**Kick-off: talking programmable floor robot**

Nursery schools and parents want a first programming toy for children from four years. The child keys in a route, starts it, and the robot drives it square by square over a floor mat and talks about what it does. We need 150,000 a year over all languages, with the same hardware for each language.

**Use**
- Commands: forward, back, left, right, start, cancel and a special action. Off plus three play modes.
- The mat exists already: 150 mm squares on jigsaw pieces, with steps of up to 1 mm at the joints.
- It turns a quarter on the spot inside its square. With fresh cells it drives a square in 1.2 to 2 s, so that a child can follow.
- After ten commands it still stands in the right square.
- A command takes a press of no more than 2 N. Speech is understood at 2 m.

**Limits**
- No more than 105 mm wide, 105 mm deep and 135 mm high, because it shares a carton with the mat. No more than 350 g with cells.
- Runs at 4.5 V from household AA alkaline cells. Forgotten in a play mode for a month, it mustn't flatten them.
- Cells are reached only with a tool. A cell put in backwards does no harm.
- Dry indoor floors. It stands a child leaning on it with 50 N, and falls from a 0.7 m table.
- EN 71 and IEC 62115.

**Cost** decides wherever safety and play don't: this is a cheap toy.

**Who makes it:** we are a toy maker with our own toolroom, moulding presses, pad printing, ultrasonic welding and assembly lines. Regular suppliers cover die casting, springs, circuit boards, pressed metal, textiles, turned and headed parts, rubber, blow moulding, motors and packaging.

**Design reasoning**

### What the mat asks of the drive

A 150 mm square in 1.2 to 2 s means 75 to 125 mm/s. Taking 285 g with cells, the robot weighs 2.8 N. With 34 mm wheels, climbing a 1 mm step needs 2.8 N × 5.7 mm = 16 mN m, or 8 mN m a wheel. The tyres slip at 2.8 / 2 × 17 = 24 mN m each, even with a friction of 1. Speed and counting therefore set the gearing, not torque.

### Main choices

| Question | Taken | Alternative | Why it loses |
|---|---|---|---|
| Steering | a motor for each wheel | one motor that turns the robot in reverse | back, left and right are separate commands |
| Distance | counted pulses | timed running | at 3.0 V instead of 4.5 V the motor is about a third slower, so 150 mm becomes 100 |
| Motors | crosswise, one above the other | in one line | 2 × (25 + 9.5) = 69 mm; there are 59 between the wheels |
| Cells | three across the back, stacked | flat in the floor | floor and cells end 19 mm up; the axle lies at 17 |
| Reduction | four stages | three equal stages | 1.2 s a square needs 44-tooth wheels, whose housing would reach 3.8 mm above the mat; the base's inner face is at 4.8 |
| Keys | one silicone mat | seven soldered switches | they travel about 0.25 mm, which must also take up the play of key, panel and board |

### From motor to mat

Size 130 motors give 6,000 rpm under load. Stages of 10:32, 10:30, 10:35 and 10:36, module 0.5, make 121:1. The wheels turn at 50 rpm and the robot drives 88 mm/s, a square in 1.7 s.

At 90% a stage, the motor's 0.6 mN m becomes 48 at the wheel, against 8 for the step. Stalled, 2 mN m becomes 159. Only a wheel that is held, or pressed down by a leaning child, sees that; otherwise the tyre slips first.

Each stage has a plane of its own. Acetal and nylon gears alternate, so no gear runs on its own material. Compound gears turn on 1.5 mm steel pins held at both ends. The 2.5 mm half axles run in greased moulded bores. If all 53 N of child and robot rest on one wheel, 3.7 mm outside the middle of its bearing, the axle bends at 53 × 3.7 / 1.53 = 128 MPa, which mild steel carries.

A 12-slot disc sits on the second compound gear, 12.6 turns for each wheel turn. That gives 302 edges, one every 0.35 mm. With the wheels 64 mm apart, an edge on both is 0.6° of turn. On the wheel itself the disc would give one edge every 4.5 mm.

### Standing on three points

The motors, speaker, face and front shell together nearly balance the cells behind, and the axle lies 3 mm ahead of the centre of mass. The robot rests on both tyres and a rear skid 33 mm behind the axle. The skid carries 2.8 × 3 / 33 = 0.25 N, and the tyres keep the rest for grip. A front skid stands 1.5 mm clear, so a 1 mm step can't lift the tyres. Both skids are cones with 27° ramps, which ride up a joint from any side.

### Keys for small fingers

The keypad lies in the crown, where the child looks down on it. Each key travels 1.2 mm. A carbon pill in the silicone dome meets the board at 0.95 mm; then studs under the key land on the board, so a hard push doesn't crush the dome. The web should snap at about 1.6 N.

### Cells and electrics

The cover hangs on hooks and has one captive M2.5 screw. Plastic lips stand 0.8 mm proud of the plus contacts. A pip of 1 mm reaches the metal; the flat end of a reversed cell should land on a lip first.

The slide switch cuts the supply and selects the mode. Each motor has its own bridge and resettable fuse. The voice sits in a memory chip, so a language changes data and no part. In standby the board draws about 0.1 mA.

Each kind of lead has its own plug, and the two of a kind share one pin-out. Motor leads leave through slots in the gearbox's rear wall. No wire crosses a moving joint.

### Materials and processes at 150,000 a year

| Pieces | Material | Process | What it asks of the shape |
|---|---|---|---|
| Shells, head cap, band, base, battery cover, trims, antennae, badge | ABS | injection moulding | walls mostly 1.8, draft; gates of shells and band hidden under the trims |
| Keypad panel, keys, slider, speaker clamp, nut plug | ABS | injection moulding | key flanks drafted |
| Gearbox frame, lids, wheels | ABS | injection moulding | lead-ins at the bores for pins and axles |
| Visor | smoked PC | injection moulding | gate at one end |
| Pinions, second and output gears, encoder discs | acetal | injection moulding | second and output gears gated on a face 0.75 off what passes it |
| First and third gears | PA6 | injection moulding | gated in the same way |
| Tyres | TPE | injection moulding | 0.35 under size on the radius, stretched on |
| Contact mat | silicone | compression moulding | webs thick enough to fill |
| Cell contacts | DC01 strip, nickel plated | stamping | tail folded after fitting |
| Contact springs | spring steel, nickel plated | coiling | soldered over a dimple |
| Half axles | C10C, nickel plated | cold heading | a small collar |
| Eye mask | PET film | die cutting | flat |
| Three circuit boards | FR4 | etched, placed | flat |

Bought: motors, optical forks, 28 mm speaker, slide switch, gear pins, carbon pills, cells, 29 tapping screws, and the cover's screw and nut.

### Closing the body round a finished drive

1. Build the drive with both lids, wheels and main board.
2. Fill the head cap upside down: antennae, panel, keys, mat, key board.
3. Fit contacts, slider and switch to the rear shell.
4. Fit badge, speaker, visor and eye board to the front shell, then screw on the head.
5. Lay the front shell on its face, lay the drive in its cradle ribs, and plug the leads while the back is open.
6. Slide in the trims and close the rear shell over the cap's two hooks. Add band and base from below.

The owner opens only the battery cover.

### Check against the brief

| Target | Verdict |
|---|---|
| 105 × 105 × 135 mm | met: 93.2 × 91.6 × 120 over trims, buckle and antennae |
| 350 g | to be tested; estimate 285 g |
| 4.5 V from AA cells | met, three cells |
| Seven commands, off and three modes | met: seven keys, four switch positions |
| Turn inside 150 mm | met: sweeps a circle of about 105 |
| Square in 1.2 to 2 s, fresh cells | to be tested; 1.7 s at the motor's rated load, faster when it runs light: 1.19 s with no load at 4.5 V, and less with fresh cells, so the controller must hold the speed by the pulses |
| Steps of 1 mm | met: 1.5 mm under front skid and trims |
| Right square after ten commands | to be tested |
| Press of 2 N | to be tested; estimate 1.6 N |
| Speech at 2 m | to be tested |
| A month forgotten | to be tested; 0.1 mA × 720 h = 72 mAh |
| Tool for the cells | met: the cover's screw has a cross recess |
| Reversed cell harmless | not yet: only one lip lies close to each pip, 3.2 mm from the axis, and cells only 13.5 mm thick sink onto one another. The middle one sinks by up to 1.6, so its smallest minus end reaches only 3.5 − 1.6 = 1.9 toward the lip above. Each cell needs ribs that hold it at its own height, and each pip a lip on its other side too; then to be tested with the smallest minus ends |
| 50 N lean, 0.7 m fall | to be tested |
| EN 71, IEC 62115 | to be tested |
| One hardware for all languages | met: only the memory chip's data differs |
| Cheap toy | not costed |
| 150,000 a year | not shown; cavities and cycle times have to be worked out |

Weak spots, of which I accept only the first:

- **It nods.** The forward key lies 16.5 mm ahead of the axle. 1.6 N there gives 26 N mm against 8 from the weight, so the robot tips 3° onto its front skid. Less clearance would cost grip on the joints.
- **A wheel held by hand** loads the last nylon pinion with 159 / 9 = 18 N, close to what its teeth can take. The controller's cut after 0.5 s shortens this load but doesn't lower it. The stress at the tooth's root must be worked out before release; if it is too high, the last stage needs a wider face or a slipping clutch.
- **The sound slots** open only 8 × 0.9 × 2.9 = 21 mm² in front of the speaker. If speech is too faint at 2 m, they must be made wider or more numerous; badge and speaker seat leave no room for longer ones.
- **The trims** hang 1.5 mm above the floor, so it suits mats but drags on carpets. The brief says dry indoor floors: whether that includes carpet is a question for the buyer, still unanswered. If it does, trims and front skid must sit higher.

design.py (build123d, millimetres) builds the pieces and their assembly, and ends with product, the parts list, where each made piece names the folder of its shop programs. Its other words: bodies: what moves as one, the first standing still; joins: how the copies of a body hold; joints: a tree, each at 0 in the pose drawn; holds_by: the pair that keeps a setting, or hand, or load; stops: copies that meet at the end of a range; couples: gears, screws, belts and cables; rolls: how it runs on the floor; cables: drawn only; order: each copy with the way it comes from, and how far; show: about six seconds of the product at work; along: threaded on before the wire is fixed; bends: pressed aside as the other moves; yearly: how many are made in a year; spec: the ratings, loads, sizes and flows of such a product; turn: leaves its place by turning; drives: what moves each axis. Part 1 of 3:

FILE: design.py
"""A talking programmable floor robot. x to its right, y forward, z up; the origin is on the floor under the body's middle."""

import math
from functools import cache

from build123d import *


WALL, DRAFT, GAP, LEAD_IN = 1.8, 0.7, 0.2, 0.3
# The radius in corners between walls, and the lean of a slot's edges, along which a mould's halves shut on each other
CORNER_R, SHUT_LEAN = WALL / 2, 3.5
EDGE_LAND = 0.9  # what is left of a wall that runs out at a slant
X, Y, Z = Vector(1, 0, 0), Vector(0, 1, 0), Vector(0, 0, 1)
SIDES = (-1, 1)
# Tapping screws 2.6 and 2.2: pilot, clearance hole, boss
BIG_PILOT, BIG_HOLE, BIG_BOSS, BIG_WELL = 2.05, 2.9, 5.4, 5.6
PILOT, HOLE, BOSS, SUNK_HEAD = 1.75, 2.5, 4.6, 4.2

# Body: the bell as (radius, z), its hem, the wheel arches and the flattened back
BELL = [(43.4, 12), (43.3, 25), (42.6, 34), (41, 43), (38.8, 53), (36.5, 63), (34.5, 73), (33.5, 84)]
HEM_Z, HEM_R, BEAD_Z = 20, 45.3, 23.7
ARCH_Z, ARCH_R, ARCH_X, ARCH_STEP_Y = 23.4, 21.3, 44.2, -11
BACK_AXIS_Y, BACK_Z, BACK_R, BACK_LEAN = 45, 40, 77.7, 6.8
LEDGE_Z, LEDGE_R, LEDGE_SLOPE = 19, 51, 24
BUCKLE_Z, BUCKLE_R, BUCKLE_Y = 19.5, 8, 46.3
# Arms: shoulder and elbow as (x, z, radius), the forearm as rows (y, x0, x1, z0, z1), palm and fingers as (x, z, radius, y of the tip)
SHOULDER, ELBOW = (28.4, 60.8, 13.3), (29.8, 48, 12.4)
FOREARM = [(-2, 18, 41.7, 35.5, 59), (11, 17.8, 41.3, 35.8, 58.5), (23, 17.5, 40.4, 36.1, 57.3), (32, 17.5, 38.3, 36.5, 55.3), (37.7, 18.7, 35.2, 37.8, 52.2), (40.6, 22.3, 32, 40.5, 48.8), (41.4, 25.5, 29, 43.2, 46.2)]
CUFF_AT, CUFF_WAY = (20.5, 37, 52), (-0.75, 0.4, -0.42)
STUD_R, STUD_PROUD = 2.2, 0.9
PALM = (22.7, 42.7, 6.2, 40.4)
FINGERS = [(18.8, 46, 2.4, 39.8), (18.6, 41.9, 2.3, 40.8), (20.7, 38.6, 2.3, 40.9), (24.3, 37.6, 2.2, 39.7)]  # round knuckles that draw from the mould
# A spot on each rounded corner of the front shell: outside at the neck, shoulder, arm, arch and eye pocket; inside at the arch, cuff and eye pocket
FRONT_CORNERS = {0: [(0, 34, 74), (34, 10, 67), (30, 24, 57), (35, 23, 38), (38, 18, 34), (0, 36, 84)], WALL: [(42, 15, 36), (24, 37, 50), (0, 39, 102)]}
# Chest: a dish with eight sound slots round the badge
CHEST_Z, CHEST_Y, CHEST_TILT, CHEST_RING_R = 50.5, 34.6, 13, 17.6
DISH_FLOOR_R, DISH_MOUTH, DISH_DEPTH = 10.7, (28.5, 17.6), 6.5
SLOTS, SLOT_W, SLOT_FROM, SLOT_TO, GROOVE_TO, GROOVE_H = 8, 0.9, 10.4, 13.3, 15.3, 0.5  # wide enough for the mould's blades
BADGE_R, BADGE_H, BADGE_SEAT_Y, BADGE_PAD_Y = 10.3, 6.5, 34, 31.6

# Head: rows (z, half width, front, rear, fullness in front, fullness behind)
HEAD = [(72, 22, 24, 12, 2.6, 2.5), (73.6, 29, 33, 16, 2.7, 2.5), (75.6, 34, 39, 20.5, 2.8, 2.5), (78.5, 38.3, 42, 25.5, 3, 2.6), (82, 41, 43.2, 30, 3.2, 2.7), (86, 42.1, 43.6, 32, 3.3, 2.7), (90, 42.3, 43.6, 32.5, 3.4, 2.7),
        (95, 41.7, 43.3, 32, 3.3, 2.8), (100, 40.2, 42.5, 30.8, 3.2, 2.9), (104.5, 37.3, 41, 28.6, 3.1, 3.1), (107.7, 33.6, 38.8, 26, 2.9, 3.2), (109.6, 29, 35.3, 23, 2.8, 3.2), (110.4, 22, 29, 18, 2.7, 3.2)]
# The seam between cap and shells, (y, z, radius)
RIM = [(-70, 96, 0), (0, 91, 0), (20.3, 92, 2), (22.3, 98.7, 12), (31, 106.2, 14), (70, 115.6, 0)]
# Visor: half its outline on the face, its frame, the point that its edge flares from, and the eye pocket behind it
VISOR = [(0, 40.4, 105.6), (13, 39.8, 105.3), (25, 36.2, 104), (34.3, 29.8, 100.8), (38.5, 27.5, 93.8), (36.6, 31.3, 85.5), (29, 36.9, 80.6), (19, 40.8, 79.4), (9, 42.9, 81), (0, 43.3, 82.4)]
FRAME_W, FRAME_PROUD, VISOR_PROUD, VISOR_T, VISOR_FOCUS_Y = 2.2, 0.6, 0.5, 1.4, -20
EYE_X, EYE_Z, EYE_POCKET, EYE_FLOOR_Y = 15.5, 92, (25.5, 8), 35.8
VISOR_SCREW_X, LED_BOARD_Y, MASK_T = 4.5, 29.5, 0.2
# Ears and antennae
EAR_Y, EAR_Z, EAR_R, EAR_X, EAR_BACK_X, SEAM_W, SEAM_H = 2.5, 91.6, 16.3, 45.3, 42.7, 0.6, 0.3
ANTENNA_AT, ANTENNA_Z, ANTENNA_PEG = (37.2, -4.6), 107.3, -3.7
# The antenna as rows (z, y, half width, half length)
ANTENNA = [(0, -0.6, 3.3, 4.9), (4, -0.5, 3.1, 4.4), (8, -0.4, 2.7, 3.5), (10.8, -0.3, 2.1, 2.4), (12.2, -0.3, 1.3, 1.4), (12.7, -0.3, 0.4, 0.45)]
LUG_X, LUG_Y, LUG_Z, LUG_T = 33.3, 12, 83.6, 2
# Lapped seams: the length of lip and tongue, the thickness of each, their play, how high the shells' lap runs, and where the cap's begins and ends
LAP, LAP_T, LAP_PLAY, LAP_Z, RIM_LAP_X, RIM_LAP_Y = 1.5, 1, 0.1, (45.5, 88.6), 19, -14.5
# The cap's two rear hooks: x, the back of the stem, and the top of the toe
CAP_HOOK_X, CAP_HOOK_Y, CAP_HOOK_Z, CAP_HOOK_GAP = 24, -24.1, 88.6, 2.6

# Keypad: half the window's outline (x, y), the stack's heights, and the keys
WINDOW = [(0, -22.8), (13, -22.4), (22, -20), (26.3, -13), (27.7, 0), (26.1, 14), (19.7, 24.7), (10, 31.3), (0, 33.3)]
PAD_Y, PANEL_Z, PANEL_T, KEY_PROUD, KEY_GAP, KEY_FLANGE, KEY_TRAVEL = 5, 107.2, 1.5, 1.6, 0.25, 0.65, 1.2
ARROW_AT, CORNER_AT, CORNER_TURN = 15.5, (16.4, -12.3), 47
# Key outlines, (x, y, corner radius)
OK_KEY = [(-7.2, -7.2, 2.8), (0, -7.5, 40), (7.2, -7.2, 2.8), (7.5, 0, 40), (7.2, 7.2, 2.8), (0, 7.5, 40), (-7.2, 7.2, 2.8), (-7.5, 0, 40)]
ARROW_KEY = [(-9.6, -5.8, 2.9), (0, -6.5, 40), (9.6, -5.8, 2.9), (6.2, 3, 22), (0, 11.3, 2.6), (-6.2, 3, 22)]
CORNER_KEY = [(-11.3, 0, 2.2), (0, -6.9, 5), (11.3, 0, 2.2), (0, 6.9, 5)]
BOARD_T, KEY_BOARD_TOP, MAT_T, TAB_TOP = 1.6, 100.2, 1, 102.2
KEY_SCREWS = [(s * x, y) for s in SIDES for x, y in ((30.7, -7), (29, 18.5))]
# A key's stem stands on its dome; at the end of its travel, studs under its corners land on the board through holes in the mat
STOP_D, STOP_H, FLANGE_T, STEM_Z, KEY_WALL = 1.5, 1.2, 1, 104.7, 1
KEY_FOOT_Z = KEY_BOARD_TOP + STOP_H + KEY_TRAVEL
# Each key as (x, y, turn): OK, four arrows, cancel, action
KEYS = [(0, PAD_Y, 0), *[(-ARROW_AT * math.sin(math.radians(a)), PAD_Y + ARROW_AT * math.cos(math.radians(a)), a) for a in (0, 90, 180, 270)],
        *[(s * CORNER_AT[0], CORNER_AT[1], s * CORNER_TURN) for s in SIDES]]

# Mode slider in its notch: off and three modes
NOTCH_HALF, NOTCH_Z, NOTCH_Y, NOTCH_TOP = 9.3, 84.5, -29.3, 95.4
KNOB_W, KNOB_H, KNOB_Z, KNOB_Y, SLIDER_AT, SLIDER_TRAVEL = 5, 5.4, 89.7, -32.4, -1, 6
SWITCH_Y, SWITCH_SCREW_X, SLIDER_SEAT_Y, SLIDER_PLAY = -22.5, 15, NOTCH_Y + WALL + GAP, 0.3

# Battery bay for three IEC LR6 (AA) cells, 14.5 by 50.5 at most
CELL_D, CELL_L, CELL_Y, CELL_PITCH, BAY_HALF, BAY_R, BAY_WALL = 14.3, 50.3, -15.8, 14.6, 27.2, 7.4, 1.45
CELL_Z = [31.7 + k * CELL_PITCH for k in range(3)]
# Contact plates: strip, the reach beside, behind and in front of a cell's axis, the tail, and the lip that leads the plus pip in
STRIP_T, STRIP_R, PLATE_HALF, PLATE_IN, PLATE_OUT, TAIL_W, LIP_AT, LIP_L, LIP_W, LIP_ANGLE = 0.3, 0.3, 4.2, 5.5, 3.6, 3, 2.8, 1.9, 5.4, 20
RAIL_PROUD, RAIL_LIP, RAIL_T = 0.8, 1, 1.3
SPRING_D, SPRING_WIRE, SPRING_COILS, SPRING_FREE, SEAT_D, SEAT_H, EYE_D = 5.5, 0.5, 2.5, 7, 3.2, 0.5, 1.3
# Each contact: its side, its lower and upper edge, the height of its tail, how far that is folded over, and the cells whose plus and minus it takes
CONTACTS = {"plus": (1, CELL_Z[0] - PLATE_HALF, 38.1, 35.3, 6.5, [0], []),
            "left link": (-1, CELL_Z[0] - PLATE_HALF, CELL_Z[1] + PLATE_HALF, CELL_Z[0] + CELL_PITCH / 2, 1.5, [1], [0]),
            "right link": (1, CELL_Z[1] - PLATE_HALF, CELL_Z[2] + PLATE_HALF, CELL_Z[1] + CELL_PITCH / 2, 1.5, [2], [1]),
            "minus": (-1, CELL_Z[2] - PLATE_HALF, CELL_Z[2] + PLATE_HALF, 59.5, 6.5, [], [2])}
# Battery cover, its backpack, and its captive M2.5 screw in an ISO 4032 nut
POCKET_Y, POCKET_HALF, POCKET_Z, POCKET_TOP, POCKET_FLARE, COVER_WALL = -16.4, 27.9, 24, 71.8, 27, 1.6
COVER_SCREW_Z, COVER_SEAT_Y, PILLAR_Y = 72.6, -28.3, -24.5
LEDGE_CORNERS = [(0, -31, 56), (0, -37, 51)]  # a spot on the ledge's rounded corner outside, and on the one inside
NUT_AF, NUT_T, NUT_Y, PLUG_L, PLUG_BORE, COVER_THREAD_L = 5, 2, PILLAR_Y + WALL, 7, 2.9, 3
HOOK_X, HOOK_R = (14.8, 21), (39.7, 41.1)
SHELL_SCREW_X, SHELL_SCREW_Z, SHELL_JOINT_Y, SPIGOT_L = 17, 72.8, 14, 1.5
TRIM_R, TRIM_X, TRIM_PLAY, TRIM_NICK_Y = 21.9, 46.6, 0.15, 6.5
TRIM_RECESS_R, TRIM_RECESS_H = 8.9, 0.45  # in the trim's back, over the gates of shells and band
# Each trim hangs in the shells by three T-shaped tabs (up, along from its centre) and in the band by a T-shaped rib (from, to)
TRIM_TABS, TRIM_RIB, TAB_HALF, TAB_NECK, TAB_HEAD = [(1.6, -12), (1.6, 12), (13, 0)], (-16.8, -9), 3, 1.9, 5.4
SPEAKER_D, SPEAKER_Y, SPEAKER_Z, SPEAKER_RIM, SPEAKER_SCREW_X, CLAMP_T = 28, 29, 51.3, 2.2, 17.5, 1.5

# Band and base
BAND = [(41, 7.5), (43, 11.3), (44.2, 15.5), (44.7, 20.5)]
ARCH_CORNERS = [(39, s * 19, 13) for s in SIDES]  # a spot on each rounded corner between bowl and arch
FLOOR_Z, FLOOR_R, BASE_R, BASE_BOSS_Z = 3, 37.3, 40.4, 9.2
BASE_SCREWS = [(s * 10.5, t * 32.3) for s in SIDES for t in SIDES]
# It rests on its tyres and the rear skid; the front one stands clear, so that the tyres keep their grip over steps of 1 in the mat
SKIDS, SKID_RAMP = [(-29, 0), (32.3, 1.5)], 27  # (y, height over the floor)
BAND_RIBS = (28, 140, 170)  # degrees from the front

# Drive: wheels, and four greased spur stages of module 0.5 a side, 121 to 1
WHEEL_D, WHEEL_W, TRACK, RIM_R, RIB_R, RIB_W = 34, 5, 64, 14.6, 15.2, 1.6
AXLE_Y, WHEEL_WAY = 4, (-17, 20.1)  # the axle lies 3 ahead of the centre of mass
AXLE_D, AXLE_FROM, AXLE_L, COLLAR_D, COLLAR_T, PIN_D, PIN_L, PIN_SEAT = 2.5, 12.5, 21, 4, 0.8, 1.5, 16, 3.6
MODULE, PINION, TEETH, SHIFT, CENTRE_PLAY = 0.5, 10, (32, 30, 35, 36), 0.3, 0.1
CENTRES = [MODULE * (PINION + n) / 2 + CENTRE_PLAY for n in TEETH]
RATIO = math.prod(n / PINION for n in TEETH)
AXLE_GRIP, PIN_GRIP, TYRE_GRIP, BORE_PLAY = 0.04, 0.025, 0.35, 0.15
CASE_TILT, MOTOR_FRONT, MOTOR_L, MOTOR_D, MOTOR_FLATS, MOTOR_BOSS = 12, 13.3, 25, 20.1, 15.1, 6.15  # size 130 motor
SHAFT_OUT, MOTOR_NOSE, END_FLOAT = 9.5, 1, 0.15
DECK_X, CASE_X, CASE_WALL, LID_T, FACE_W, FACE_PITCH = 14.9, 27, 1.8, 1.5, 2.3, 2.65
# Each stage has a plane of its own; the last lies against the lid, beyond the motor's pinion and far from the other motor's tags
PLANES = [DECK_X + 0.3 + k * FACE_PITCH for k in range(4)]
# Each gear is gated on a face that stands so far off what passes it, which clears the gate's vestige
GATE_ROOM = 0.75
GEAR_FACES = [DECK_X + GATE_ROOM, PLANES[0] + FACE_W + GATE_ROOM, PLANES[1] + FACE_W + GATE_ROOM, CASE_X - GATE_ROOM]
OUTPUT_HUB_X, COLLAR_X = 18, CASE_X - END_FLOAT - COLLAR_T
DISC_X, DISC_R, DISC_T, DISC_SLOTS, HUB_END, FORK_ANGLE, FORK_SEAT = 23.25, 7, 1, 12, 25.4, 35, 8.7
CASE = [(-5.8, 7.2, 9.8), (24, 7.2, 9.8), (27.35, 30, 3), (21.7, 38.1, 3), (20.6, 47, 3), (19.6, 53.8, 2), (3.9, 57.2, 3), (0.1, 53.2, 3), (-5.8, 25.4, 3)]
LID_SCREWS, DRIVE_SCREWS, FOOT_Z, FOOT_CUP = [(26.3, 12), (-2.6, 52.5)], (-11.5, 26.3), 6.9, 0.6
MAIN_BOARD_Z, MAIN_SCREWS = 60.8, [(s * 21.5, 11) for s in SIDES]
LID_BOSS_X, FINGER_OFF, REST_X, REST_Z, CRADLE_X = 29.2, -3.3, 23, 5.65, (13, 19)
# The lead slot in the rear wall at each motor's tail: where it begins, its width, and the wall's middle and the slot's, from the motor's axis
SLOT_X, LEAD_SLOT_W, LEAD_SLOT_AT = 11.5, 2.6, (-11.5, 4.5)

# Boards: half of each outline (x, y, radius), and where the sockets stand
MAIN_BOARD = [(26, -5.6, 1), (26, 16, 1), (20, 22, 1)]
KEY_BOARD = [(20, -22.5, 4), (27, -11, 1), (34, -10.5, 1), (34, -3.5, 1), (28, -3, 1), (27.6, 14.6, 1), (32.3, 15, 1), (32.3, 22, 1), (23, 22.5, 1), (11, 33, 4)]
EYE_BOARD = [(21, -5.2, 1), (21, 5.2, 1)]
SOCKETS = {"supply": (8.8, -1.7), "keys": (-8.5, -2), "mode": (1.4, -2), "front": (3, 18.4), "right motor": (-22, -2), "left motor": (22, -2), "left fork": (-21.7, 4), "right fork": (21.7, 4)}
KEY_SOCKET, EYE_SOCKET, SH_HIGH, PH_HIGH, MOTOR_TAG = (0, -2.5), (-10.5, 0), 2.8, 5.6, (-7, 3)


def polar(start, length, angle):
    return start[0] + length * math.cos(math.radians(angle)), start[1] + length * math.sin(math.radians(angle))


# Shaft centres (y, z): the axle, the three compound gears from the wheel back, and the two motors
AXLE = (AXLE_Y, WHEEL_D / 2)
THIRD = polar(AXLE, CENTRES[3], 2.5)
SECOND = polar(THIRD, CENTRES[2], 79)
FIRST = polar(SECOND, CENTRES[1], 119.5)
MOTOR_AT = {s: polar(FIRST, CENTRES[0], 180 - CASE_TILT + s * 61.3) for s in SIDES}
# Where each pin begins in the frame, where its boss ends, and where its gear ends toward the lid
PIN_X = {FIRST: 11.5, SECOND: 11.5, THIRD: 12.1}
PIN_BOSS_X = {FIRST: GEAR_FACES[0] - END_FLOAT, SECOND: PLANES[0] - END_FLOAT, THIRD: GEAR_FACES[2] - END_FLOAT}
GEAR_ENDS = {FIRST: PLANES[2] - 0.1, SECOND: HUB_END, THIRD: CASE_X - 0.4}


# ---------------------------------------------------------------- shapes that the pieces are drawn with
def tan(angle):
    return math.tan(math.radians(angle))


def at_x(x):
    return Plane((x, 0, 0), x_dir=Y, z_dir=X)


def at_y(y):
    return Plane((0, y, 0), x_dir=X, z_dir=-Y)


def at_z(z):
    return Plane((0, 0, z))


def block(x0, x1, y0, y1, z0, z1):
    return Solid.make_box(abs(x1 - x0), abs(y1 - y0), abs(z1 - z0), Plane((min(x0, x1), min(y0, y1), min(z0, z1))))


def post(start, way, d, length, draft=0.0):
    """A boss or a hole, d across at its start, that widens by the draft."""
    plane = Plane(start, z_dir=way)
    return Solid.make_cone(d / 2, d / 2 + length * tan(draft), length, plane) if draft else Solid.make_cylinder(d / 2, length, plane)


def cored(start, way, d, length):
    """A hole on a tapered core pin, d across at half its depth."""
    return post(start, way, d + length * tan(1), length, -1)


def mouth(start, way, d, depth=LEAD_IN):
    """The lead-in of a hole that begins at start."""
    return post(Vector(start) - way * 0.02, way, d + 2 * depth + 0.04, depth + 0.1, -45)


def both(*shapes):
    return [*shapes, *(s.mirror(Plane.YZ) for s in shapes)]


def union(*shapes):
    return Part() + list(shapes)


def blend(body, lump):
    """The two as one, with the corner between them rounded."""
    whole = body + lump
    return whole.fillet(CORNER_R, new_edges(body, lump, combined=whole))


def ribbed(room, *ribs, only=lambda edge: True):
    """The room inside a wall, less these ribs, with their roots rounded."""
    rest = room - ribs
    return rest.fillet(CORNER_R / 2, new_edges(room, *ribs, combined=rest).filter_by(only))


def rounded(shape, *spots, r=CORNER_R):
    """The shape with the corners rounded that pass these spots, on both sides."""
    return shape.fillet(r, [shape.edges().sort_by(lambda edge: edge.distance_to((s * x, y, z)))[0] for x, y, z in spots for s in SIDES])


def flanks(shape, x):
    """The shape's section at x, drawn outward on both sides."""
    return both(Solid.extrude((shape & block(0, x, -60, 60, 0, 120)).faces().sort_by(Axis.X)[-1], X * 30))


def rect(u0, u1, v0, v1, r=0):
    return [(u0, v0, r), (u1, v0, r), (u1, v1, r), (u0, v1, r)]


def outline(corners, grow=0.0):
    """A wire through corners (u, v, radius), listed anticlockwise, moved outward by grow."""
    edges, ends = [], []
    for before, here, after in zip(corners[-1:] + corners[:-1], corners, corners[1:] + corners[:1]):
        p = Vector(*here[:2])
        a, b = (p - Vector(*before[:2])).normalized(), (Vector(*after[:2]) - p).normalized()
        turn = math.atan2(a.cross(b).Z, a.dot(b))
        out = (a + b).cross(Z).normalized()
        p += out * grow / math.cos(turn / 2)
        r = here[2] and max(here[2] + math.copysign(1, turn) * grow, 0.1)
        leg = r * abs(math.tan(turn / 2))
        ends.append((p - a * leg, p - out * math.copysign(r / math.cos(turn / 2) - r, turn), p + b * leg, r))
    for (start, middle, end, r), following in zip(ends, ends[1:] + ends[:1]):
        edges += ([Edge.make_three_point_arc(start, middle, end)] if r else []) + [Edge.make_line(end, following[0])]
    return Wire(edges)


def smooth(half, grow=0.0):
    """A closed curve through half an outline and its mirror image, moved outward by grow."""
    points = [Vector(*p) for p in half + [(-u, v) for u, v in half[-2:0:-1]]]
    curve, way = Edge.make_spline(points, periodic=True), math.copysign(1, half[-1][1] - half[0][1])
    return Wire([Edge.make_spline([curve @ (k / 32) + (curve % (k / 32)).cross(Z) * way * grow for k in (*range(3, 32), *range(3))], periodic=True, parameters=list(range(33)))])


def prism(plane, start, end, shape, grow=0.0, draft=0.0, wire=outline):
    """The outline swept from plane(start) to plane(end), widening by the draft."""
    first = plane(start).location * wire(shape, grow)
    if not draft:
        return Solid.extrude(Face(first), plane(end).origin - plane(start).origin)
    return Solid.make_loft([first, plane(end).location * wire(shape, grow + abs(end - start) * tan(draft))], ruled=True)


def spun(edges, axis=Axis.Z):
    return Solid.revolve(Face(Wire(edges)), 360, axis)


def lines(*points):
    return [Edge.make_line(a, b) for a, b in zip(points, points[1:])]


def turned(profile):
    """A ring or disc about z from its section (radius, z, corner radius)."""
    return Solid.revolve(Face(at_y(0).location * outline(profile)), 360, Axis.Z)


def oval(plane, u, v, a, b):
    return plane.location * Pos(u, v) * Wire.make_ellipse(a, b)


# ---------------------------------------------------------------- the skin; d is the depth under the outside, side is 1 in front and -1 behind
def bell(d, side):
    curve = Edge.make_spline([Vector(0, -side * (r - d), z) for r, z in BELL])
    return spun([curve, *lines(curve @ 1, (0, 0, BELL[-1][1]), (0, 0, BELL[0][1]), curve @ 0)])


@cache
def head(d, side=1):
    low, high, (_, wide, front, rear, _, _) = HEAD[0][0], HEAD[-1][0], max(HEAD, key=lambda row: row[1])
    rings = []
    for z, half, ahead, behind, full_front, full_rear in HEAD:
        points = []
        for k in range(28):
            c, s = polar((0, 0), 1, 360 * k / 28 - 90 * side)
            depth, n = (ahead * (1 - d / front), full_front) if s > 0 else (behind * (1 - d / rear), full_rear)
            reach = (abs(c) ** n + abs(s) ** n) ** (-1 / n)
            points.append(Vector(half * (1 - d / wide) * c * reach * (1 - 0.018 * abs(s * reach)), depth * s * reach, z + d * (low + high - 2 * z) / (high - low)))
        rings.append(Wire([Edge.make_spline(points, periodic=True, parameters=list(range(29)))]))
    return Solid.make_loft(rings)


def hem_z(y):
    return HEM_Z - abs(y) * tan(DRAFT)


def over_rim():
    return prism(at_x, -70, 70, RIM + [(70, 140, 0), (-70, 140, 0)])


def shell_zone(side):
    """What lies between the hem and the cap's rim, in front of or behind the body's middle."""
    rim = RIM[:0:-1] if side > 0 else RIM[1::-1]
    hem = [(y, hem_z(y), 0) for y in sorted((0, 70 * side))]
    return prism(at_x, -70, 70, hem + rim)


def between_arches(d):
    x, back = ARCH_X - d, 60 * tan(DRAFT)
    return prism(at_z, 0, 60, [(x - back, -60, 0), (x, 0, 0), (x - back, 60, 0), (back - x, 60, 0), (-x, 0, 0), (back - x, -60, 0)])


def arch(d, side):
    return Solid.make_cylinder(ARCH_R - d, 100, Plane((-50, 0, ARCH_Z), x_dir=-Z, z_dir=X))


def ball(spot, d, side):
    x, z, r = spot
    return Plane((x, 0, z), x_dir=-X, z_dir=Y).location * Solid.make_sphere(r - d)


def knuckle(spot, d=0.0):
    x, z, r, tip = spot
    r, tip = r - d, tip - d
    arc = Edge.make_three_point_arc((0, tip, 0), (-0.6 * r, tip - 0.2 * r, 0), (-0.96 * r, tip - 0.72 * r, 0))
    return Pos(x, 0, z) * spun([arc, *lines(arc @ 1, (-0.96 * r - 0.6, 27, 0), (0, 27, 0), (0, tip, 0))], Axis.Y)


def forearm(d):
    x, z, r = ELBOW
    k, ky = 1 - d / (r - 0.5), 1 - d / FOREARM[-1][0]
    rings = [oval(at_y(y * ky), x + ((x0 + x1) / 2 - x) * k, z + ((z0 + z1) / 2 - z) * k, k * (x1 - x0) / 2, k * (z1 - z0) / 2 + 0.02) for y, x0, x1, z0, z1 in FOREARM]
    way = Vector(CUFF_WAY).normalized()
    return Solid.make_loft(rings) - post(Vector(CUFF_AT) - way * d, way, 70, 30)


def chest(offset=0.0):
    way = Vector(0, *polar((0, 0), 1, CHEST_TILT))
    return Plane(Vector(0, CHEST_Y, CHEST_Z) + way * offset, x_dir=X, z_dir=way)


def dish(d):
    rings = [chest(h - d).location * Wire.make_ellipse(a + 0.3 * d, b + 0.3 * d) for h, a, b in ((0, DISH_FLOOR_R + 0.2, DISH_FLOOR_R), (DISH_DEPTH, *DISH_MOUTH))]
    return union(Solid.make_loft(rings, ruled=True), *([post(chest(DISH_DEPTH - d - 0.5).origin, chest().z_dir, 33, 5)] if d else []))


def visor_prism(grow):
    return prism(at_y, 15, 50, [(x, z) for x, y, z in VISOR], grow, wire=smooth)


def visor_cone(grow):
    """The visor's outline, flared so that its edge stands nearly square to the face."""
    def ring(at):
        spread = [(at - VISOR_FOCUS_Y) / (y - VISOR_FOCUS_Y) for x, y, z in VISOR]
        return at_y(at).location * smooth([(x * k, EYE_Z + (z - EYE_Z) * k) for (x, y, z), k in zip(VISOR, spread)], grow)
    return Solid.make_loft([ring(20), ring(48)], ruled=True)


def eye_pocket(d):
    half, high = EYE_POCKET
    return prism(at_y, EYE_FLOOR_Y - d, 50, rect(-half, half, EYE_Z - high, EYE_Z + high, 3), d, 1)


def trunk(d, side):
    return (bell(d, side) + arch(d, side)) & union(between_arches(d), block(-42, 42, -60, 60, 55, 90))


def hem_bead():
    return turned([(42, HEM_Z - 2, 0), (HEM_R, HEM_Z - 2, 0), (HEM_R, BEAD_Z, 1.8), (42, BEAD_Z, 0)]) & between_arches(0.05)


@cache
def front_skin(d):
    """The front shell as a solid: bell, arches, chest dish, arms, and the face with the visor's recess."""
    body, recess = trunk(d, 1), VISOR_T - VISOR_PROUD + 0.1
    if d:
        face = head(recess + 0.7 * d)
    else:
        body += bell(-0.6, 1) & post((0, 20, CHEST_Z - 0.8), Y, 2 * CHEST_RING_R, 30)
        face = head(0) + (head(-FRAME_PROUD) & visor_prism(FRAME_W)) - (visor_cone(0) - head(recess))
    body -= dish(d)
    for lump in (ball(SHOULDER, d, 1), ball(ELBOW, d, 1), forearm(d), knuckle(PALM, d)):
        body += both(lump)
    body += face - eye_pocket(d)
    return rounded(body & block(-60, 60, -1, 60, HEM_Z - 1, 120), *FRONT_CORNERS[d]) if d in FRONT_CORNERS else body


def back(d):
    """The rear of the bell, flattened above a sloping ledge."""
    upright = Solid.make_cone(BACK_R - d, BACK_R - d - 50 * tan(BACK_LEAN), 50, Plane((0, BACK_AXIS_Y, BACK_Z), x_dir=Y, z_dir=Z))
    r = LEDGE_R - 1.1 * d
    ledge = Solid.make_cone(r, r - 55 * tan(LEDGE_SLOPE), 55, Plane((0, 0, LEDGE_Z), x_dir=-Z, z_dir=-Y))
    return trunk(d, -1) - (block(-40, 40, -50, -12, BACK_Z + 2, 88) - upright - ledge)


def pocket(d):
    """The room that the battery cover fills; its top flares so that the cover can swing out."""
    floor, run, half = POCKET_Y + d, 35, POCKET_HALF + min(d, 0.78 * d)
    low, high, lean = POCKET_Z + 0.3 - d, POCKET_TOP + (1.1 - tan(POCKET_FLARE)) * d, run * tan(DRAFT)
    side = prism(at_x, -40, 40, [(floor - run, low - lean, 0), (floor, low, 0), (floor, high, 0), (floor - run, high + run * tan(POCKET_FLARE), 0)])
    return side & prism(at_z, 0, 100, [(-half - 2 * lean, floor - 2 * run, 0), (half + 2 * lean, floor - 2 * run, 0), (half - lean, floor + run, 0), (lean - half, floor + run, 0)])


def bay(d):
    floor, low, high = CELL_Y + BAY_R, CELL_Z[0] - BAY_R + 0.15, CELL_Z[2] + BAY_R
    troughs = prism(at_x, -35, 35, [(-18, low - 0.05, 0), (floor, low + 0.1, BAY_R), (floor, high, BAY_R), (-18, high + 0.15, 0)], d)
    return troughs & prism(at_y, floor + 2, -22, rect(-BAY_HALF + 0.02, BAY_HALF - 0.02, 10, 80), d, DRAFT)


def notch(d):
    return prism(at_y, NOTCH_Y + d, -40, rect(-NOTCH_HALF, NOTCH_HALF, NOTCH_Z, 105, 0.8), d, 20)


@cache
def rear_skin(d):
    """The rear shell as a solid: back, shoulders and nape, less the cover's pocket, the bay and the slider's notch."""
    body = back(d)
    for lump in (ball(SHOULDER, d, -1), ball(ELBOW, d, -1)):
        body += both(lump)
    body += head(d, -1) - notch(d)
    return body - pocket(d) - bay(d * BAY_WALL / WALL)


def trim_notches():
    slots = {up: abs(along) + TAB_HALF + GAP for up, along in TRIM_TABS}
    half = TAB_NECK / 2 + TRIM_PLAY
    return both(*(prism(at_x, 41, 46, [(-long, ARCH_Z + up - half, 0), (0, ARCH_Z + up - half - long * tan(SHUT_LEAN), 0), (long, ARCH_Z + up - half, 0),
                                       (long, ARCH_Z + up + half, 0), (0, ARCH_Z + up + half + long * tan(SHUT_LEAN), 0), (-long, ARCH_Z + up + half, 0)]) for up, long in slots.items()))


@cache
def side_lap(d, grow=0.0):
    """The skin at depth d just ahead of the shells' seam: the rear shell's tongue, or the front shell's rebate."""
    skin = union(bell(d, 1), *both(ball(SHOULDER, d, 1), ball(ELBOW, d, 1)), head(d))
    return skin & block(-50, 50, -0.5, LAP + grow, LAP_Z[0] - grow, LAP_Z[1] + grow)


def side_backing():
    """The rear shell's wall thickens toward its tongue, with draft."""
    section = (side_lap(2 * LAP_T + LAP_PLAY, 0.5) & block(10, 50, 0, 5, 0, 100)).faces().sort_by(Axis.Y)[-1]
    return both(block(25, 50, -12, LAP + 0.3, *LAP_Z) - Solid.extrude(section, (-0.4, -15, 0)))


def rim_lap(d, front, down, grow=0.0):
    """The head's outline at depth d on the rear rim, drawn down: the cap's tongue, or the rear shell's rebate."""
    (y0, z0, _), (y1, z1, _) = RIM[:2]
    corners = [Vector(x, y, z1 + (z0 - z1) * (y - y1) / (y0 - y1) + 0.3) for x, y in ((RIM_LAP_X - grow, -40), (50, -40), (50, front), (RIM_LAP_X - grow, front))]
    return both(Solid.extrude((head(d) & Face(Wire.make_polygon(corners))).face(), -Z * (down + 0.3)))


def rim_backing():
    """The cap's wall thickens toward its tongue, with draft."""
    section = rim_lap(2 * LAP_T + LAP_PLAY, RIM_LAP_Y + 1, LAP + 1, 1)[0].faces().sort_by(Axis.Z)[0]
    return both(block(RIM_LAP_X, 50, -40, RIM_LAP_Y, 90.5, 102) - Solid.extrude(section, (-0.3, 0.3, 15)))


def brow_land():
    """The room behind the front shell's brow, drawn upward: the wall ends in a land there."""
    (y0, z0, _), (y1, z1, _) = RIM[-2:]
    corners = [Vector(x, y, z0 + (z1 - z0) * (y - y0) / (y1 - y0) - EDGE_LAND) for x, y in ((-45, 25), (45, 25), (45, 50), (-45, 50))]
    return Solid.extrude((front_skin(WALL) & Face(Wire.make_polygon(corners))).face(), Z * 3)


def cradle():
    """Ribs that take the gearbox's nose and the main board's edge, until the base is screwed on."""
    (low, high), edge = CRADLE_X, MAIN_BOARD[-1][1] + END_FLOAT
    under, over = MAIN_BOARD_Z - GAP, MAIN_BOARD_Z + BOARD_T + GAP
    nose = prism(at_y, 25, 46, rect(low - 0.6, low + 0.6, 24, 34.5), draft=0.6) - prism(at_x, 0, 20, CASE, CASE_WALL + END_FLOAT - low * tan(DRAFT))
    fork = prism(at_y, edge - 1.3, 36, rect(high - 0.6, high + 0.6, under - 2.5, over + 2.5), draft=0.6) - prism(at_x, 0, 25, [(edge - 2, under - 0.8, 0), (edge, under, 0), (edge, over, 0), (edge - 2, over + 0.8, 0)])
    return both(nose, fork)


def shoulder_studs():
    x, z, r = SHOULDER
    return both(ball((x + r + STUD_PROUD - STUD_R, z, STUD_R), 0, 1))


def base_bosses(side):
    return [post((x, y, BASE_BOSS_Z), Z, BIG_BOSS, HEM_Z + 1 - BASE_BOSS_Z + (2 if side < 0 else 0), DRAFT) for x, y in BASE_SCREWS if y * side > 0]


def base_pilots(side):
    return [cored((x, y, BASE_BOSS_Z - 1), Z, BIG_PILOT, 11.5) for x, y in BASE_SCREWS if y * side > 0]


def buckle_notch(grow=0.0):
    return post((0, 40.9, BUCKLE_Z), Y, 2 * (BUCKLE_R + GAP + grow), 10, 1)


def sound_slots():
    """Each runs on as a shallow groove toward the dish's rim."""
    rays = lambda end: [Pos(0, 0, SPEAKER_Z) * Rot(0, 360 * k / SLOTS, 0) * prism(at_y, 28, 44, rect(-SLOT_W / 2, SLOT_W / 2, SLOT_FROM, end)) for k in range(SLOTS)]
    return [slot + (groove & dish(GROOVE_H)) for slot, groove in zip(rays(SLOT_TO), rays(GROOVE_TO))]


# ---------------------------------------------------------------- outer pieces
def make_front_shell():
    speaker = Vector(0, SPEAKER_Y, SPEAKER_Z)
    with BuildPart() as room:
        # Speaker seat, with a shoulder and four ribs for its rim
        seat = post(speaker - Y * 1.7, Y, SPEAKER_D + 3.2, 14, 2) - post(speaker, -Y, SPEAKER_D + 0.2, 2, 3) - post(speaker - Y, Y, SPEAKER_D - 0.6, 15, -2)
        add(ribbed(front_skin(WALL), seat, only=lambda edge: (edge @ 0.5 - speaker).cross(Y).length < SPEAKER_D / 2 + 1))
        add([Pos(0, 0, SPEAKER_Z) * Rot(0, 180 / SLOTS + 90 * k, 0) * prism(at_y, SPEAKER_Y, 40, rect(-0.6, 0.6, SPEAKER_D / 2 - 1.1, SPEAKER_D / 2 + 0.6), draft=1) for k in range(4)], mode=Mode.SUBTRACT)
        # Bosses for the speaker clamp, badge, rear shell, cap and eye board
        add([*both(post((SPEAKER_SCREW_X, SPEAKER_Y - SPEAKER_RIM, SPEAKER_Z), Y, BOSS, 14, 1.5), post((SHELL_SCREW_X, SHELL_JOINT_Y, SHELL_SCREW_Z), Y, BIG_BOSS - 0.1, 22, 1.2),
                   post((LUG_X, LUG_Y, LUG_Z), Y, BIG_BOSS - 0.1, 24, 1.2), post((VISOR_SCREW_X, LED_BOARD_Y, EYE_Z), Y, BOSS + 0.4, 6, 2)), post((0, BADGE_PAD_Y, CHEST_Z), Y, 7.8, 3, 1)], mode=Mode.SUBTRACT)
        # Ribs under the cap's bosses, and a ledge for the base's
        add(both(prism(at_y, LUG_Y + 0.5, 38, rect(LUG_X - 0.55, LUG_X + 0.55, 74, LUG_Z), draft=0.6)), mode=Mode.SUBTRACT)
        add(prism(at_y, 29.6, 46, rect(-15, 15, HEM_Z - 3, HEM_Z + 1.3), draft=DRAFT), mode=Mode.SUBTRACT)
        add(cradle(), mode=Mode.SUBTRACT)
        add(brow_land())
    with BuildPart() as shell:
        add(front_skin(0))
        add(hem_bead())
        add(bell(-1.4, 1) & post((0, 35, BUCKLE_Z), Y, 2 * BUCKLE_R + 5.6, 12, -3))
        for finger in FINGERS:
            add(both(knuckle(finger)))
        add(shoulder_studs())
        add(shell_zone(1), mode=Mode.INTERSECT)
        add(room.part, mode=Mode.SUBTRACT)
        add(side_lap(LAP_T, GAP), mode=Mode.SUBTRACT)
        add(base_bosses(1))
        add([buckle_notch(), *trim_notches(), *sound_slots()], mode=Mode.SUBTRACT)
        # Eye windows, the badge's seat and the screw holes
        add(both(prism(at_y, EYE_FLOOR_Y - 2.5, EYE_FLOOR_Y + 1, rect(EYE_X - 6.5, EYE_X + 6.5, EYE_Z - 5.5, EYE_Z + 5.5, 3))), mode=Mode.SUBTRACT)
        add(post((0, BADGE_SEAT_Y - 0.8, CHEST_Z), Y, BOSS + 0.4, 4), mode=Mode.SUBTRACT)
        add([*base_pilots(1), post((0, 30, CHEST_Z), Y, HOLE, 6), *both(cored((SPEAKER_SCREW_X, SPEAKER_Y - 3, SPEAKER_Z), Y, PILOT, 6.4), cored((SHELL_SCREW_X, SHELL_JOINT_Y - 1, SHELL_SCREW_Z), Y, BIG_PILOT - 0.1, 14),
             cored((LUG_X, LUG_Y - 1, LUG_Z), Y, BIG_PILOT - 0.1, 16), cored((VISOR_SCREW_X, LED_BOARD_Y - 1, EYE_Z), Y, HOLE + 0.1, 9))], mode=Mode.SUBTRACT)
    return shell.part


def hook_ring(inner, outer, low, high, grow=0.0):
    ring = turned(rect(inner, outer, low, high))
    return both(ring & block(HOOK_X[0] - grow, HOOK_X[1] + grow, -50, 0, 0, 50))


def screw_wells(grow=0.0):
    return both(post((SHELL_SCREW_X, SHELL_JOINT_Y - WALL + grow, SHELL_SCREW_Z), -Y, BIG_WELL - 0.3 + 2 * grow, 45, 0.55))


def hexagon(across):
    return [(*polar((0, 0), across / math.sqrt(3), 60 * k), 0) for k in range(6)]


def nut_pocket(grow=0.0):
    return Pos(0, 0, COVER_SCREW_Z) * prism(at_y, NUT_Y - grow, -10, hexagon(NUT_AF + 0.12), grow, DRAFT)


def contact_holder(kind):
    """Two rails with lips, ramped toward the mouth, and the pad between them that the plate lies on."""
    side, low, high, *_ = CONTACTS[kind]
    face, floor, seat, end = BAY_HALF - STRIP_T - RAIL_PROUD, CELL_Y + BAY_R + 0.5, CELL_Y + PLATE_IN, CELL_Y - PLATE_OUT - 0.6
    channel = lambda x0, x1, inset, start=floor + 0.1: prism(at_y, start, end - 1, rect(x0, x1, low + inset, high - inset), draft=0.55)
    plan = [(face, floor, 0), (face + 0.1, end + 2, 0), (BAY_HALF + 0.2, end, 0), (POCKET_HALF + 0.4, end, 0), (POCKET_HALF + 0.4, floor, 0)]
    holder = prism(at_z, low - 3, high + 3, plan) & prism(at_y, end - 0.1, floor, rect(20, 35, low - 0.1 - RAIL_T, high + 0.1 + RAIL_T), draft=DRAFT) & bay(0.4).fuse(pocket(0.5))
    holder -= [channel(20, BAY_HALF - 0.02, RAIL_LIP + 0.1), channel(BAY_HALF - STRIP_T - 0.02, BAY_HALF + 0.02, -0.05, seat), channel(BAY_HALF - 0.1, 30, -0.2, CELL_Y - LIP_AT + 0.2)]
    return holder if side > 0 else holder.mirror(Plane.YZ)


def make_rear_shell():
    floor = CELL_Y + BAY_R
    with BuildPart() as room:
        add(rear_skin(WALL))
        add(side_backing(), mode=Mode.SUBTRACT)
        # Bosses for the mode switch and the cover's nut
        add([*both(post((SWITCH_SCREW_X, SWITCH_Y, KNOB_Z), -Y, BOSS, 12, DRAFT)), post((0, POCKET_Y + WALL + 0.3, COVER_SCREW_Z), -Y, 8.6, 13, 1)], mode=Mode.SUBTRACT)
        # Ledges that slide over the cap's hooks
        ledge = [(-33, CAP_HOOK_Z, 0), (CAP_HOOK_Y - 0.8, CAP_HOOK_Z + 0.12, 0), (CAP_HOOK_Y - GAP, CAP_HOOK_Z + 0.6, 0), (CAP_HOOK_Y - GAP, CAP_HOOK_Z + 1.5, 0), (-33, CAP_HOOK_Z + 1.7, 0)]
        add(both(prism(at_x, CAP_HOOK_X - 2.5, CAP_HOOK_X + 2.5, ledge)), mode=Mode.SUBTRACT)
    with BuildPart() as shell:
        add(rear_skin(0))
        add(hem_bead())
        add(both(arch(-0.4, -1) & between_arches(0.1) & block(34, 50, ARCH_STEP_Y, 5, ARCH_Z, 60) - block(0, 50, -30, 30, 0, ARCH_Z + 1)))
        add(post((0, PILLAR_Y, COVER_SCREW_Z), Y, 8, 9, 1))
        add(shoulder_studs())
        add(shell_zone(-1), mode=Mode.INTERSECT)
        add(side_lap(LAP_T + LAP_PLAY))
        add(room.part, mode=Mode.SUBTRACT)
        add(rim_lap(LAP_T, 0.5, LAP + 0.5, GAP), mode=Mode.SUBTRACT)
        # The notch's floor rises into the cap's rim
        add(block(GAP - NOTCH_HALF, NOTCH_HALF - GAP, NOTCH_Y, NOTCH_Y + WALL, 92, NOTCH_TOP - GAP))
        # Wells for the two shell screws, whose mouths centre the front shell's bosses; bosses for the base, ribs between the cells
        joint = Vector(SHELL_SCREW_X, SHELL_JOINT_Y, SHELL_SCREW_Z)
        add(both(post(joint + Y * SPIGOT_L, -Y, 8, SHELL_JOINT_Y + SPIGOT_L + 25, 0.55) - pocket(0.5) - post(joint, Y, BIG_BOSS + 0.15, 2 * SPIGOT_L, 4)))
        add(base_bosses(-1))
        add([prism(at_y, floor - 2.8, floor + 0.5, rect(-20, 20, z + CELL_PITCH / 2 - 0.7, z + CELL_PITCH / 2 + 0.7), draft=2) for z in CELL_Z[:2]])
        add([*screw_wells(), nut_pocket(), *trim_notches(), *hook_ring(HOOK_R[0] - 0.9, HOOK_R[1] + GAP, HEM_Z + 1, POCKET_Z + 1, 0.3)], mode=Mode.SUBTRACT)
        half = (KNOB_W + SLIDER_TRAVEL) / 2 + SLIDER_PLAY
        add([block(-half, half, NOTCH_Y - 1, NOTCH_Y + WALL + 1, KNOB_Z - KNOB_H / 2 - GAP, KNOB_Z + KNOB_H / 2 + GAP), *base_pilots(-1), post((0, PILLAR_Y - 1, COVER_SCREW_Z), Y, 2.8, 4),
             *both(post((SHELL_SCREW_X, SHELL_JOINT_Y + 1, SHELL_SCREW_Z), -Y, BIG_HOLE, 4), cored((SWITCH_SCREW_X, SWITCH_Y + 1, KNOB_Z), -Y, PILOT, 7.5))], mode=Mode.SUBTRACT)
        # Holders for the contacts, and slots for their tails
        add([contact_holder(kind) for kind in CONTACTS])
        add([block(s * (BAY_HALF - 0.9), s * (BAY_HALF + 0.1), floor - 1, floor + 3, z - TAIL_W / 2 - 0.1, z + TAIL_W / 2 + 0.1) for s, low, high, z, *_ in CONTACTS.values()], mode=Mode.SUBTRACT)
    return shell.part


def backpack(d):
    """The two-tiered pack on the battery cover."""
    upper = [(-24, rect(-17, 17, 64.5, 79, 4.5)), (-30.5, rect(-16, 16, 65, 78, 4.5)), (-33.6, rect(-12.5, 12.5, 67, 76.3, 3.5))]
    lower = [(y, [(-low, z, 2.5), (low, z, 2.5), (high, 69, 2), (-high, 69, 2)]) for y, low, z, high in ((-26, 14, 48, 16.5), (-31.5, 12, 49.5, 14.5), (-33.2, 7, 53, 11))]
    return [Solid.make_loft([at_y(y + d * (0.4 if k < len(rows) - 1 else 1)).location * outline(shape, -0.7 * d) for k, (y, shape) in enumerate(rows)], ruled=ruled) for rows, ruled in ((upper, False), (lower, True))]


def make_battery_cover():
    (upper, lower), inside = backpack(0), rounded(back(COVER_WALL) & pocket(2), LEDGE_CORNERS[1])
    with BuildPart() as room:
        # Ribs keep the cells in their troughs
        add([ribbed(inside, *both(prism(at_y, CELL_Y - CELL_D / 2 - 0.4, -45, rect(21.6, 22.7, 28, CELL_Z[2] + 3), draft=0.6))), *backpack(COVER_WALL)])
        # The side edges end in a land
        add(flanks(inside, POCKET_HALF - GAP - EDGE_LAND))
        add([post((0, PILLAR_Y, COVER_SCREW_Z), -Y, 5.4, 3, 1), post((0, COVER_SEAT_Y + 1.5, COVER_SCREW_Z), -Y, 7.9, 8, 1)], mode=Mode.SUBTRACT)
        add(hook_ring(HOOK_R[0], HOOK_R[1] + 1.2, POCKET_Z - 1, POCKET_Z + 3), mode=Mode.SUBTRACT)
    with BuildPart() as cover:
        add(blend(rounded(back(0) & pocket(2), LEDGE_CORNERS[0]), lower))
        add(upper)
        add(pocket(-GAP), mode=Mode.INTERSECT)
        add(room.part, mode=Mode.SUBTRACT)
        # Hooks that reach down through the pocket's sill
        add(hook_ring(*HOOK_R, POCKET_Z - 2, POCKET_Z + 1))
        add(post((0, COVER_SEAT_Y, COVER_SCREW_Z), -Y, 5.5, 8, 1), mode=Mode.SUBTRACT)
        # The screw's thread is wound once through a lip, which then keeps it in the cover
        add([post((0, COVER_SEAT_Y + 1, COVER_SCREW_Z), Y, 2.8, 4), post((0, PILLAR_Y, COVER_SCREW_Z), -Y, 2.2, 6)], mode=Mode.SUBTRACT)
    return cover.part


def ear(d):
    r, x = EAR_R - d, EAR_X - min(d * 1.9, d + 1.5)
    section = [(0, 28, 0), (r, 28, 0), (r, x - 1.2, 2), (0.55 * r, x - 0.3, 20), (2, x, 20), (0, x, 0)]
    return Plane((0, EAR_Y, EAR_Z), x_dir=-Z, z_dir=X).location * turned(section)


def antenna_foot(more, far, far_more):
    """A cone on the antenna's outline, from its seat to the height far."""
    (x, y), (_, dy, a, b) = ANTENNA_AT, ANTENNA[0]
    return Solid.make_loft([oval(at_z(z), x, y + dy, a + grow, b + grow) for z, grow in ((ANTENNA_Z, more), (far, far_more))], ruled=True)


@cache
def cap_skin(d):
    return head(d) + both(ear(d))


def window(grow, low, high, draft=0.0):
    return prism(at_z, low, high, WINDOW, grow, draft, smooth)


def lug_holes():
    return both(post((LUG_X, LUG_Y + 1, LUG_Z), -Y, BIG_HOLE, LUG_T + 3))


def cap_zone():
    """What lies above the rim, and beside the shells, where the ears' lower halves hang."""
    return over_rim() + both(prism(at_z, 97, 70, rect(EAR_BACK_X - 0.15, 60, -18, 19), draft=-DRAFT))


def keypad_opening():
    return Solid.make_loft([at_z(z).location * smooth(WINDOW, grow) for z, grow in ((100, 0), (PANEL_Z + 0.4, 0), (112, 1.6))], ruled=True)

def cap_notch():
    return prism(at_y, -26, -36, [(-NOTCH_HALF - 2.5, 91.8, 0), (NOTCH_HALF + 2.5, 91.8, 0), (NOTCH_HALF, NOTCH_TOP, 0), (-NOTCH_HALF, NOTCH_TOP, 0)])


def cap_hook():
    """A rib on the cap's rear wall, whose toe reaches under a ledge of the rear shell."""
    y, z, top = CAP_HOOK_Y, CAP_HOOK_Z, CAP_HOOK_Z + CAP_HOOK_GAP
    side = [(y - 2.3, z - 2.3, 0.5), (y + 3.5, z - 2.3, 1), (y + 3.8, 111, 0), (-35, 111, 0), (-35, top, 0), (y, top, 0), (y, z, 0), (y - 1.8, z, 0), (y - 2.3, z - 0.5, 0)]
    return prism(at_x, CAP_HOOK_X - 2, CAP_HOOK_X + 2, side) & prism(at_z, z - 2.4, 112, rect(CAP_HOOK_X - 0.65, CAP_HOOK_X + 0.65, -40, 0), draft=0.55) & head(1.3)


def make_head_cap():
    x, y = ANTENNA_AT
    with BuildPart() as room:
        add(cap_skin(WALL))
        add(rim_backing(), mode=Mode.SUBTRACT)
        # Collar round the keypad and key board bosses
        add(window(1.5, PANEL_Z - PANEL_T, 112, 3), mode=Mode.SUBTRACT)
        add([post((*at, TAB_TOP), Z, BOSS - 0.2, 9, 2.5) for at in KEY_SCREWS], mode=Mode.SUBTRACT)
    with BuildPart() as cap:
        add(cap_skin(0))
        # Each antenna stands on a foot, in a shallow recess of the ear
        add(both(antenna_foot(0.3, 98, 1.5)))
        add(both(antenna_foot(0.7, 110, 1.2)), mode=Mode.SUBTRACT)
        add(cap_zone(), mode=Mode.INTERSECT)
        add(rim_lap(LAP_T + LAP_PLAY, RIM_LAP_Y, LAP))
        add(room.part, mode=Mode.SUBTRACT)
        add(both(cap_hook()))
        # Lugs that are screwed to the front shell
        lug = [(LUG_X - 2.9, LUG_Z - 3.2, 2.8), (LUG_X + 2.9, LUG_Z - 3.2, 2.8), (LUG_X + 3.2, 92.5, 0), (LUG_X + 11, 94, 0), (LUG_X + 11, 110, 0), (LUG_X - 3.3, 110, 0)]
        blade = prism(at_y, LUG_Y - 4, LUG_Y + 1, lug) & prism(at_x, 25, 46, [(LUG_Y - LUG_T, 78, 0), (LUG_Y, 78, 0), (LUG_Y, LUG_Z + 3, 0), (LUG_Y + 0.3, 111, 0), (LUG_Y - LUG_T - 0.3, 111, 0), (LUG_Y - LUG_T, LUG_Z + 3, 0)])
        add(both(blade & union(head(1.2), ear(1.2), block(25, 45, 0, 20, 70, 92))))
        add(keypad_opening(), mode=Mode.SUBTRACT)
        add(cap_notch(), mode=Mode.SUBTRACT)
        # A seam line crosses the top of each ear
        add(both(block(33.5, EAR_X, -SEAM_W / 2, SEAM_W / 2, 104, 112) - ear(SEAM_H)), mode=Mode.SUBTRACT)
        add([*lug_holes(), *(cored((*at, TAB_TOP - 1), Z, PILOT, 6) for at in KEY_SCREWS), *both(post((x, y, ANTENNA_Z - WALL), -Z, 4.6, 8, 1), post((x, y + ANTENNA_PEG, ANTENNA_Z + 1), -Z, 1.95, 2.5))], mode=Mode.SUBTRACT)
        add(both(post((x, y, ANTENNA_Z + 1), -Z, HOLE, 4)), mode=Mode.SUBTRACT)
    return cap.part


def make_visor():
    seat = EYE_FLOOR_Y + MASK_T
    with BuildPart() as room:
        add(head(VISOR_T - VISOR_PROUD))
        add(both(post((VISOR_SCREW_X, seat, EYE_Z), Y, BOSS, 9, 1)), mode=Mode.SUBTRACT)  # screw bosses
    with BuildPart() as visor:
        add(head(-VISOR_PROUD) & visor_cone(-GAP))
        add(room.part, mode=Mode.SUBTRACT)
        add(both(post((VISOR_SCREW_X, seat - 1, EYE_Z), Y, PILOT + 0.1, 7)), mode=Mode.SUBTRACT)
    return visor.part


def antenna_pilot(grow=0.0):
    return cored((0, 0, -1), Z, PILOT - 0.05 + 2 * grow, 10.5 + grow)


def make_antenna():
    with BuildPart() as antenna:
        add(Solid.make_loft([oval(at_z(z), 0, y, a, b) for z, y, a, b in ANTENNA]))
        add(post((0, ANTENNA_PEG, -1.2), Z, 1.8, 2))  # peg against turning
        add(antenna_pilot(), mode=Mode.SUBTRACT)
    return antenna.part


def dome(d):
    r = (BADGE_R ** 2 + BADGE_H ** 2) / (2 * BADGE_H)
    return chest(BADGE_H - r).location * Solid.make_sphere(r - d)


def make_badge():
    with BuildPart() as room:
        add(dome(1.4))
        add(post((0, BADGE_SEAT_Y - 0.8, CHEST_Z), Y, BOSS - 0.2, 9, 1), mode=Mode.SUBTRACT)  # screw boss
    with BuildPart() as badge:
        add(dome(0) & post(chest().origin, chest().z_dir, 30, 10))
        add(room.part, mode=Mode.SUBTRACT)
        add(post((0, BADGE_SEAT_Y - 0.8, CHEST_Z), Y, BOSS - 0.2, 3, 1))
        add(post((0, 30, CHEST_Z), Y, PILOT, 9.3), mode=Mode.SUBTRACT)
    return badge.part


def tab_depth(at):
    """From the trim's back to the head of a tab; the wall that it grips leans away by the draft."""
    return WALL + 2 * TRIM_PLAY + (abs(at) + TAB_HALF) * tan(DRAFT)


def tee(at):
    neck, head, under = TAB_NECK / 2, TAB_HEAD / 2, -tab_depth(at)
    half = [(head, under - 1.4, 0), (head, under, 0), (neck, under, 0.15), (neck, 1, 0)]
    return half + [(-u, v, r) for u, v, r in half[::-1]]


def make_side_trim():
    high = TRIM_X - ARCH_X - TRIM_PLAY
    with BuildPart() as trim:
        add(turned([(0, 0, 0), (TRIM_R, 0, 0), (TRIM_R - 0.1, high, 1.9), (17.6, high, 0.6), (16.8, high - 0.6, 0.6), (7, high - 0.6, 0.5), (6.4, high - 0.2, 0.5), (0, high - 0.1, 0)]))
        # Two nicks cross the top of its rim
        under = turned([(0, -1, 0), (TRIM_R - 0.4, -1, 0), (TRIM_R - 0.5, high - 0.4, 1.5), (0, high - 0.4, 0)])
        add([block(15, 25, s * TRIM_NICK_Y - 0.5, s * TRIM_NICK_Y + 0.5, -0.5, 3) - under for s in SIDES], mode=Mode.SUBTRACT)
        add(post((0, 0, 0), Z, 2 * TRIM_RECESS_R, TRIM_RECESS_H, -45), mode=Mode.SUBTRACT)
        # T-shaped tabs in the shells' notches, and a T-shaped rib in the band's slot
        for up, along in TRIM_TABS:
            add(prism(at_y, along - TAB_HALF, along + TAB_HALF, [(up + u, v, r) for u, v, r in tee(along)]))
        add(prism(at_x, *TRIM_RIB, tee(sum(TRIM_RIB) / 2)))
    return trim.part


def band_skin(d):
    curve = Edge.make_spline([Vector(0, r - 1.08 * d, z) for r, z in BAND])
    top = curve @ 1 + Vector(0, 0.25, 10)
    bowl = spun([curve, *lines(curve @ 1, top, (0, 0, top.Z), (0, 0, BAND[0][1]), curve @ 0)])
    return (bowl + arch(d, 1)) & prism(at_z, HEM_Z + 12, 0, rect(-ARCH_X, ARCH_X, -60, 60), 0.05 - d, -DRAFT)


def under_hem():
    return prism(at_x, -70, 70, [(-70, -20, 0), (70, -20, 0), (70, hem_z(70), 0), (0, HEM_Z, 0), (-70, hem_z(70), 0)])


def wheel_way():
    half = (TRACK + WHEEL_W) / 2 + 1.1
    return prism(at_z, 1, HEM_Z + 2, rect(-half, half, *WHEEL_WAY), draft=1)


def trim_slots():
    """Open at the top, and flared there, for the trims' ribs."""
    half, foot = TAB_NECK / 2 + TRIM_PLAY, ARCH_Z + TRIM_RIB[0] - GAP
    wide = half + (HEM_Z - 1 - foot) * tan(SHUT_LEAN)
    side = [(half, foot, 0), (wide, HEM_Z - 1, 0), (wide + 1, HEM_Z + 1, 0)]
    return both(prism(at_x, 41, 46, side + [(-y, z, r) for y, z, r in side[::-1]]))


def band_ribs():
    """They rise inside the shells' hem and keep the seam in line."""
    inside = BELL[0][0] - WALL - GAP
    hem = turned([(inside, HEM_Z - 0.8, 0), (50, HEM_Z - 0.8, 0), (50, HEM_Z + 3, 0), (inside - 0.9, HEM_Z + 3, 0), (inside, HEM_Z + 1, 0)])
    rib = prism(at_z, HEM_Z + 1.9, 9, rect(-0.5, 0.5, inside - 1.5, 46), draft=0.6)
    return both(*((Rot(0, 0, angle) * rib & band_skin(WALL / 2)) - hem for angle in BAND_RIBS))


def make_lower_band():
    with BuildPart() as band:
        add(rounded(band_skin(0) & under_hem(), *ARCH_CORNERS))
        buckle = turned([(0, 0, 0), (BUCKLE_R, 0, 0), (BUCKLE_R - 0.1, 4.3, 1.6), (3.5, 5.3, 10), (0, 5.3, 0)])
        add(Plane((0, BUCKLE_Y - 5.3, BUCKLE_Z), x_dir=-Z, z_dir=Y).location * buckle)
        add(rounded(band_skin(WALL) & block(-60, 60, -60, 60, 0, BUCKLE_Z + BUCKLE_R + 1), (ARCH_X - WALL, 0, ARCH_Z - ARCH_R + WALL)), mode=Mode.SUBTRACT)
        add(band_ribs())
        add([wheel_way(), *trim_slots()], mode=Mode.SUBTRACT)
    return band.part


def base_wells(grow=0.0):
    """Counterbores for the screws into the shells and into the gearbox."""
    return [*(post((*at, BASE_BOSS_Z - 1.7 + grow), -Z, BIG_WELL - 0.2 + 2 * grow, 7, 1) for at in BASE_SCREWS), *(post((0, y, FOOT_Z - 1.6 + grow), -Z, 4.8 + 2 * grow, 5, 1) for y in DRIVE_SCREWS)]


def skid(y, z, d=0.0):
    """A cone with a round tip, which rides up a step from any side; d: the depth under its face."""
    tip, top = 1 - d * tan(SKID_RAMP / 2), FLOOR_Z + d
    reach = tip + (FLOOR_Z - z) / tan(SKID_RAMP)
    return Pos(0, y, 0) * turned([(0, z + d, 0), (tip, z + d, 3.8 - d), (reach, top, 0), (reach, top + 0.5, 0), (0, top + 0.5, 0)])
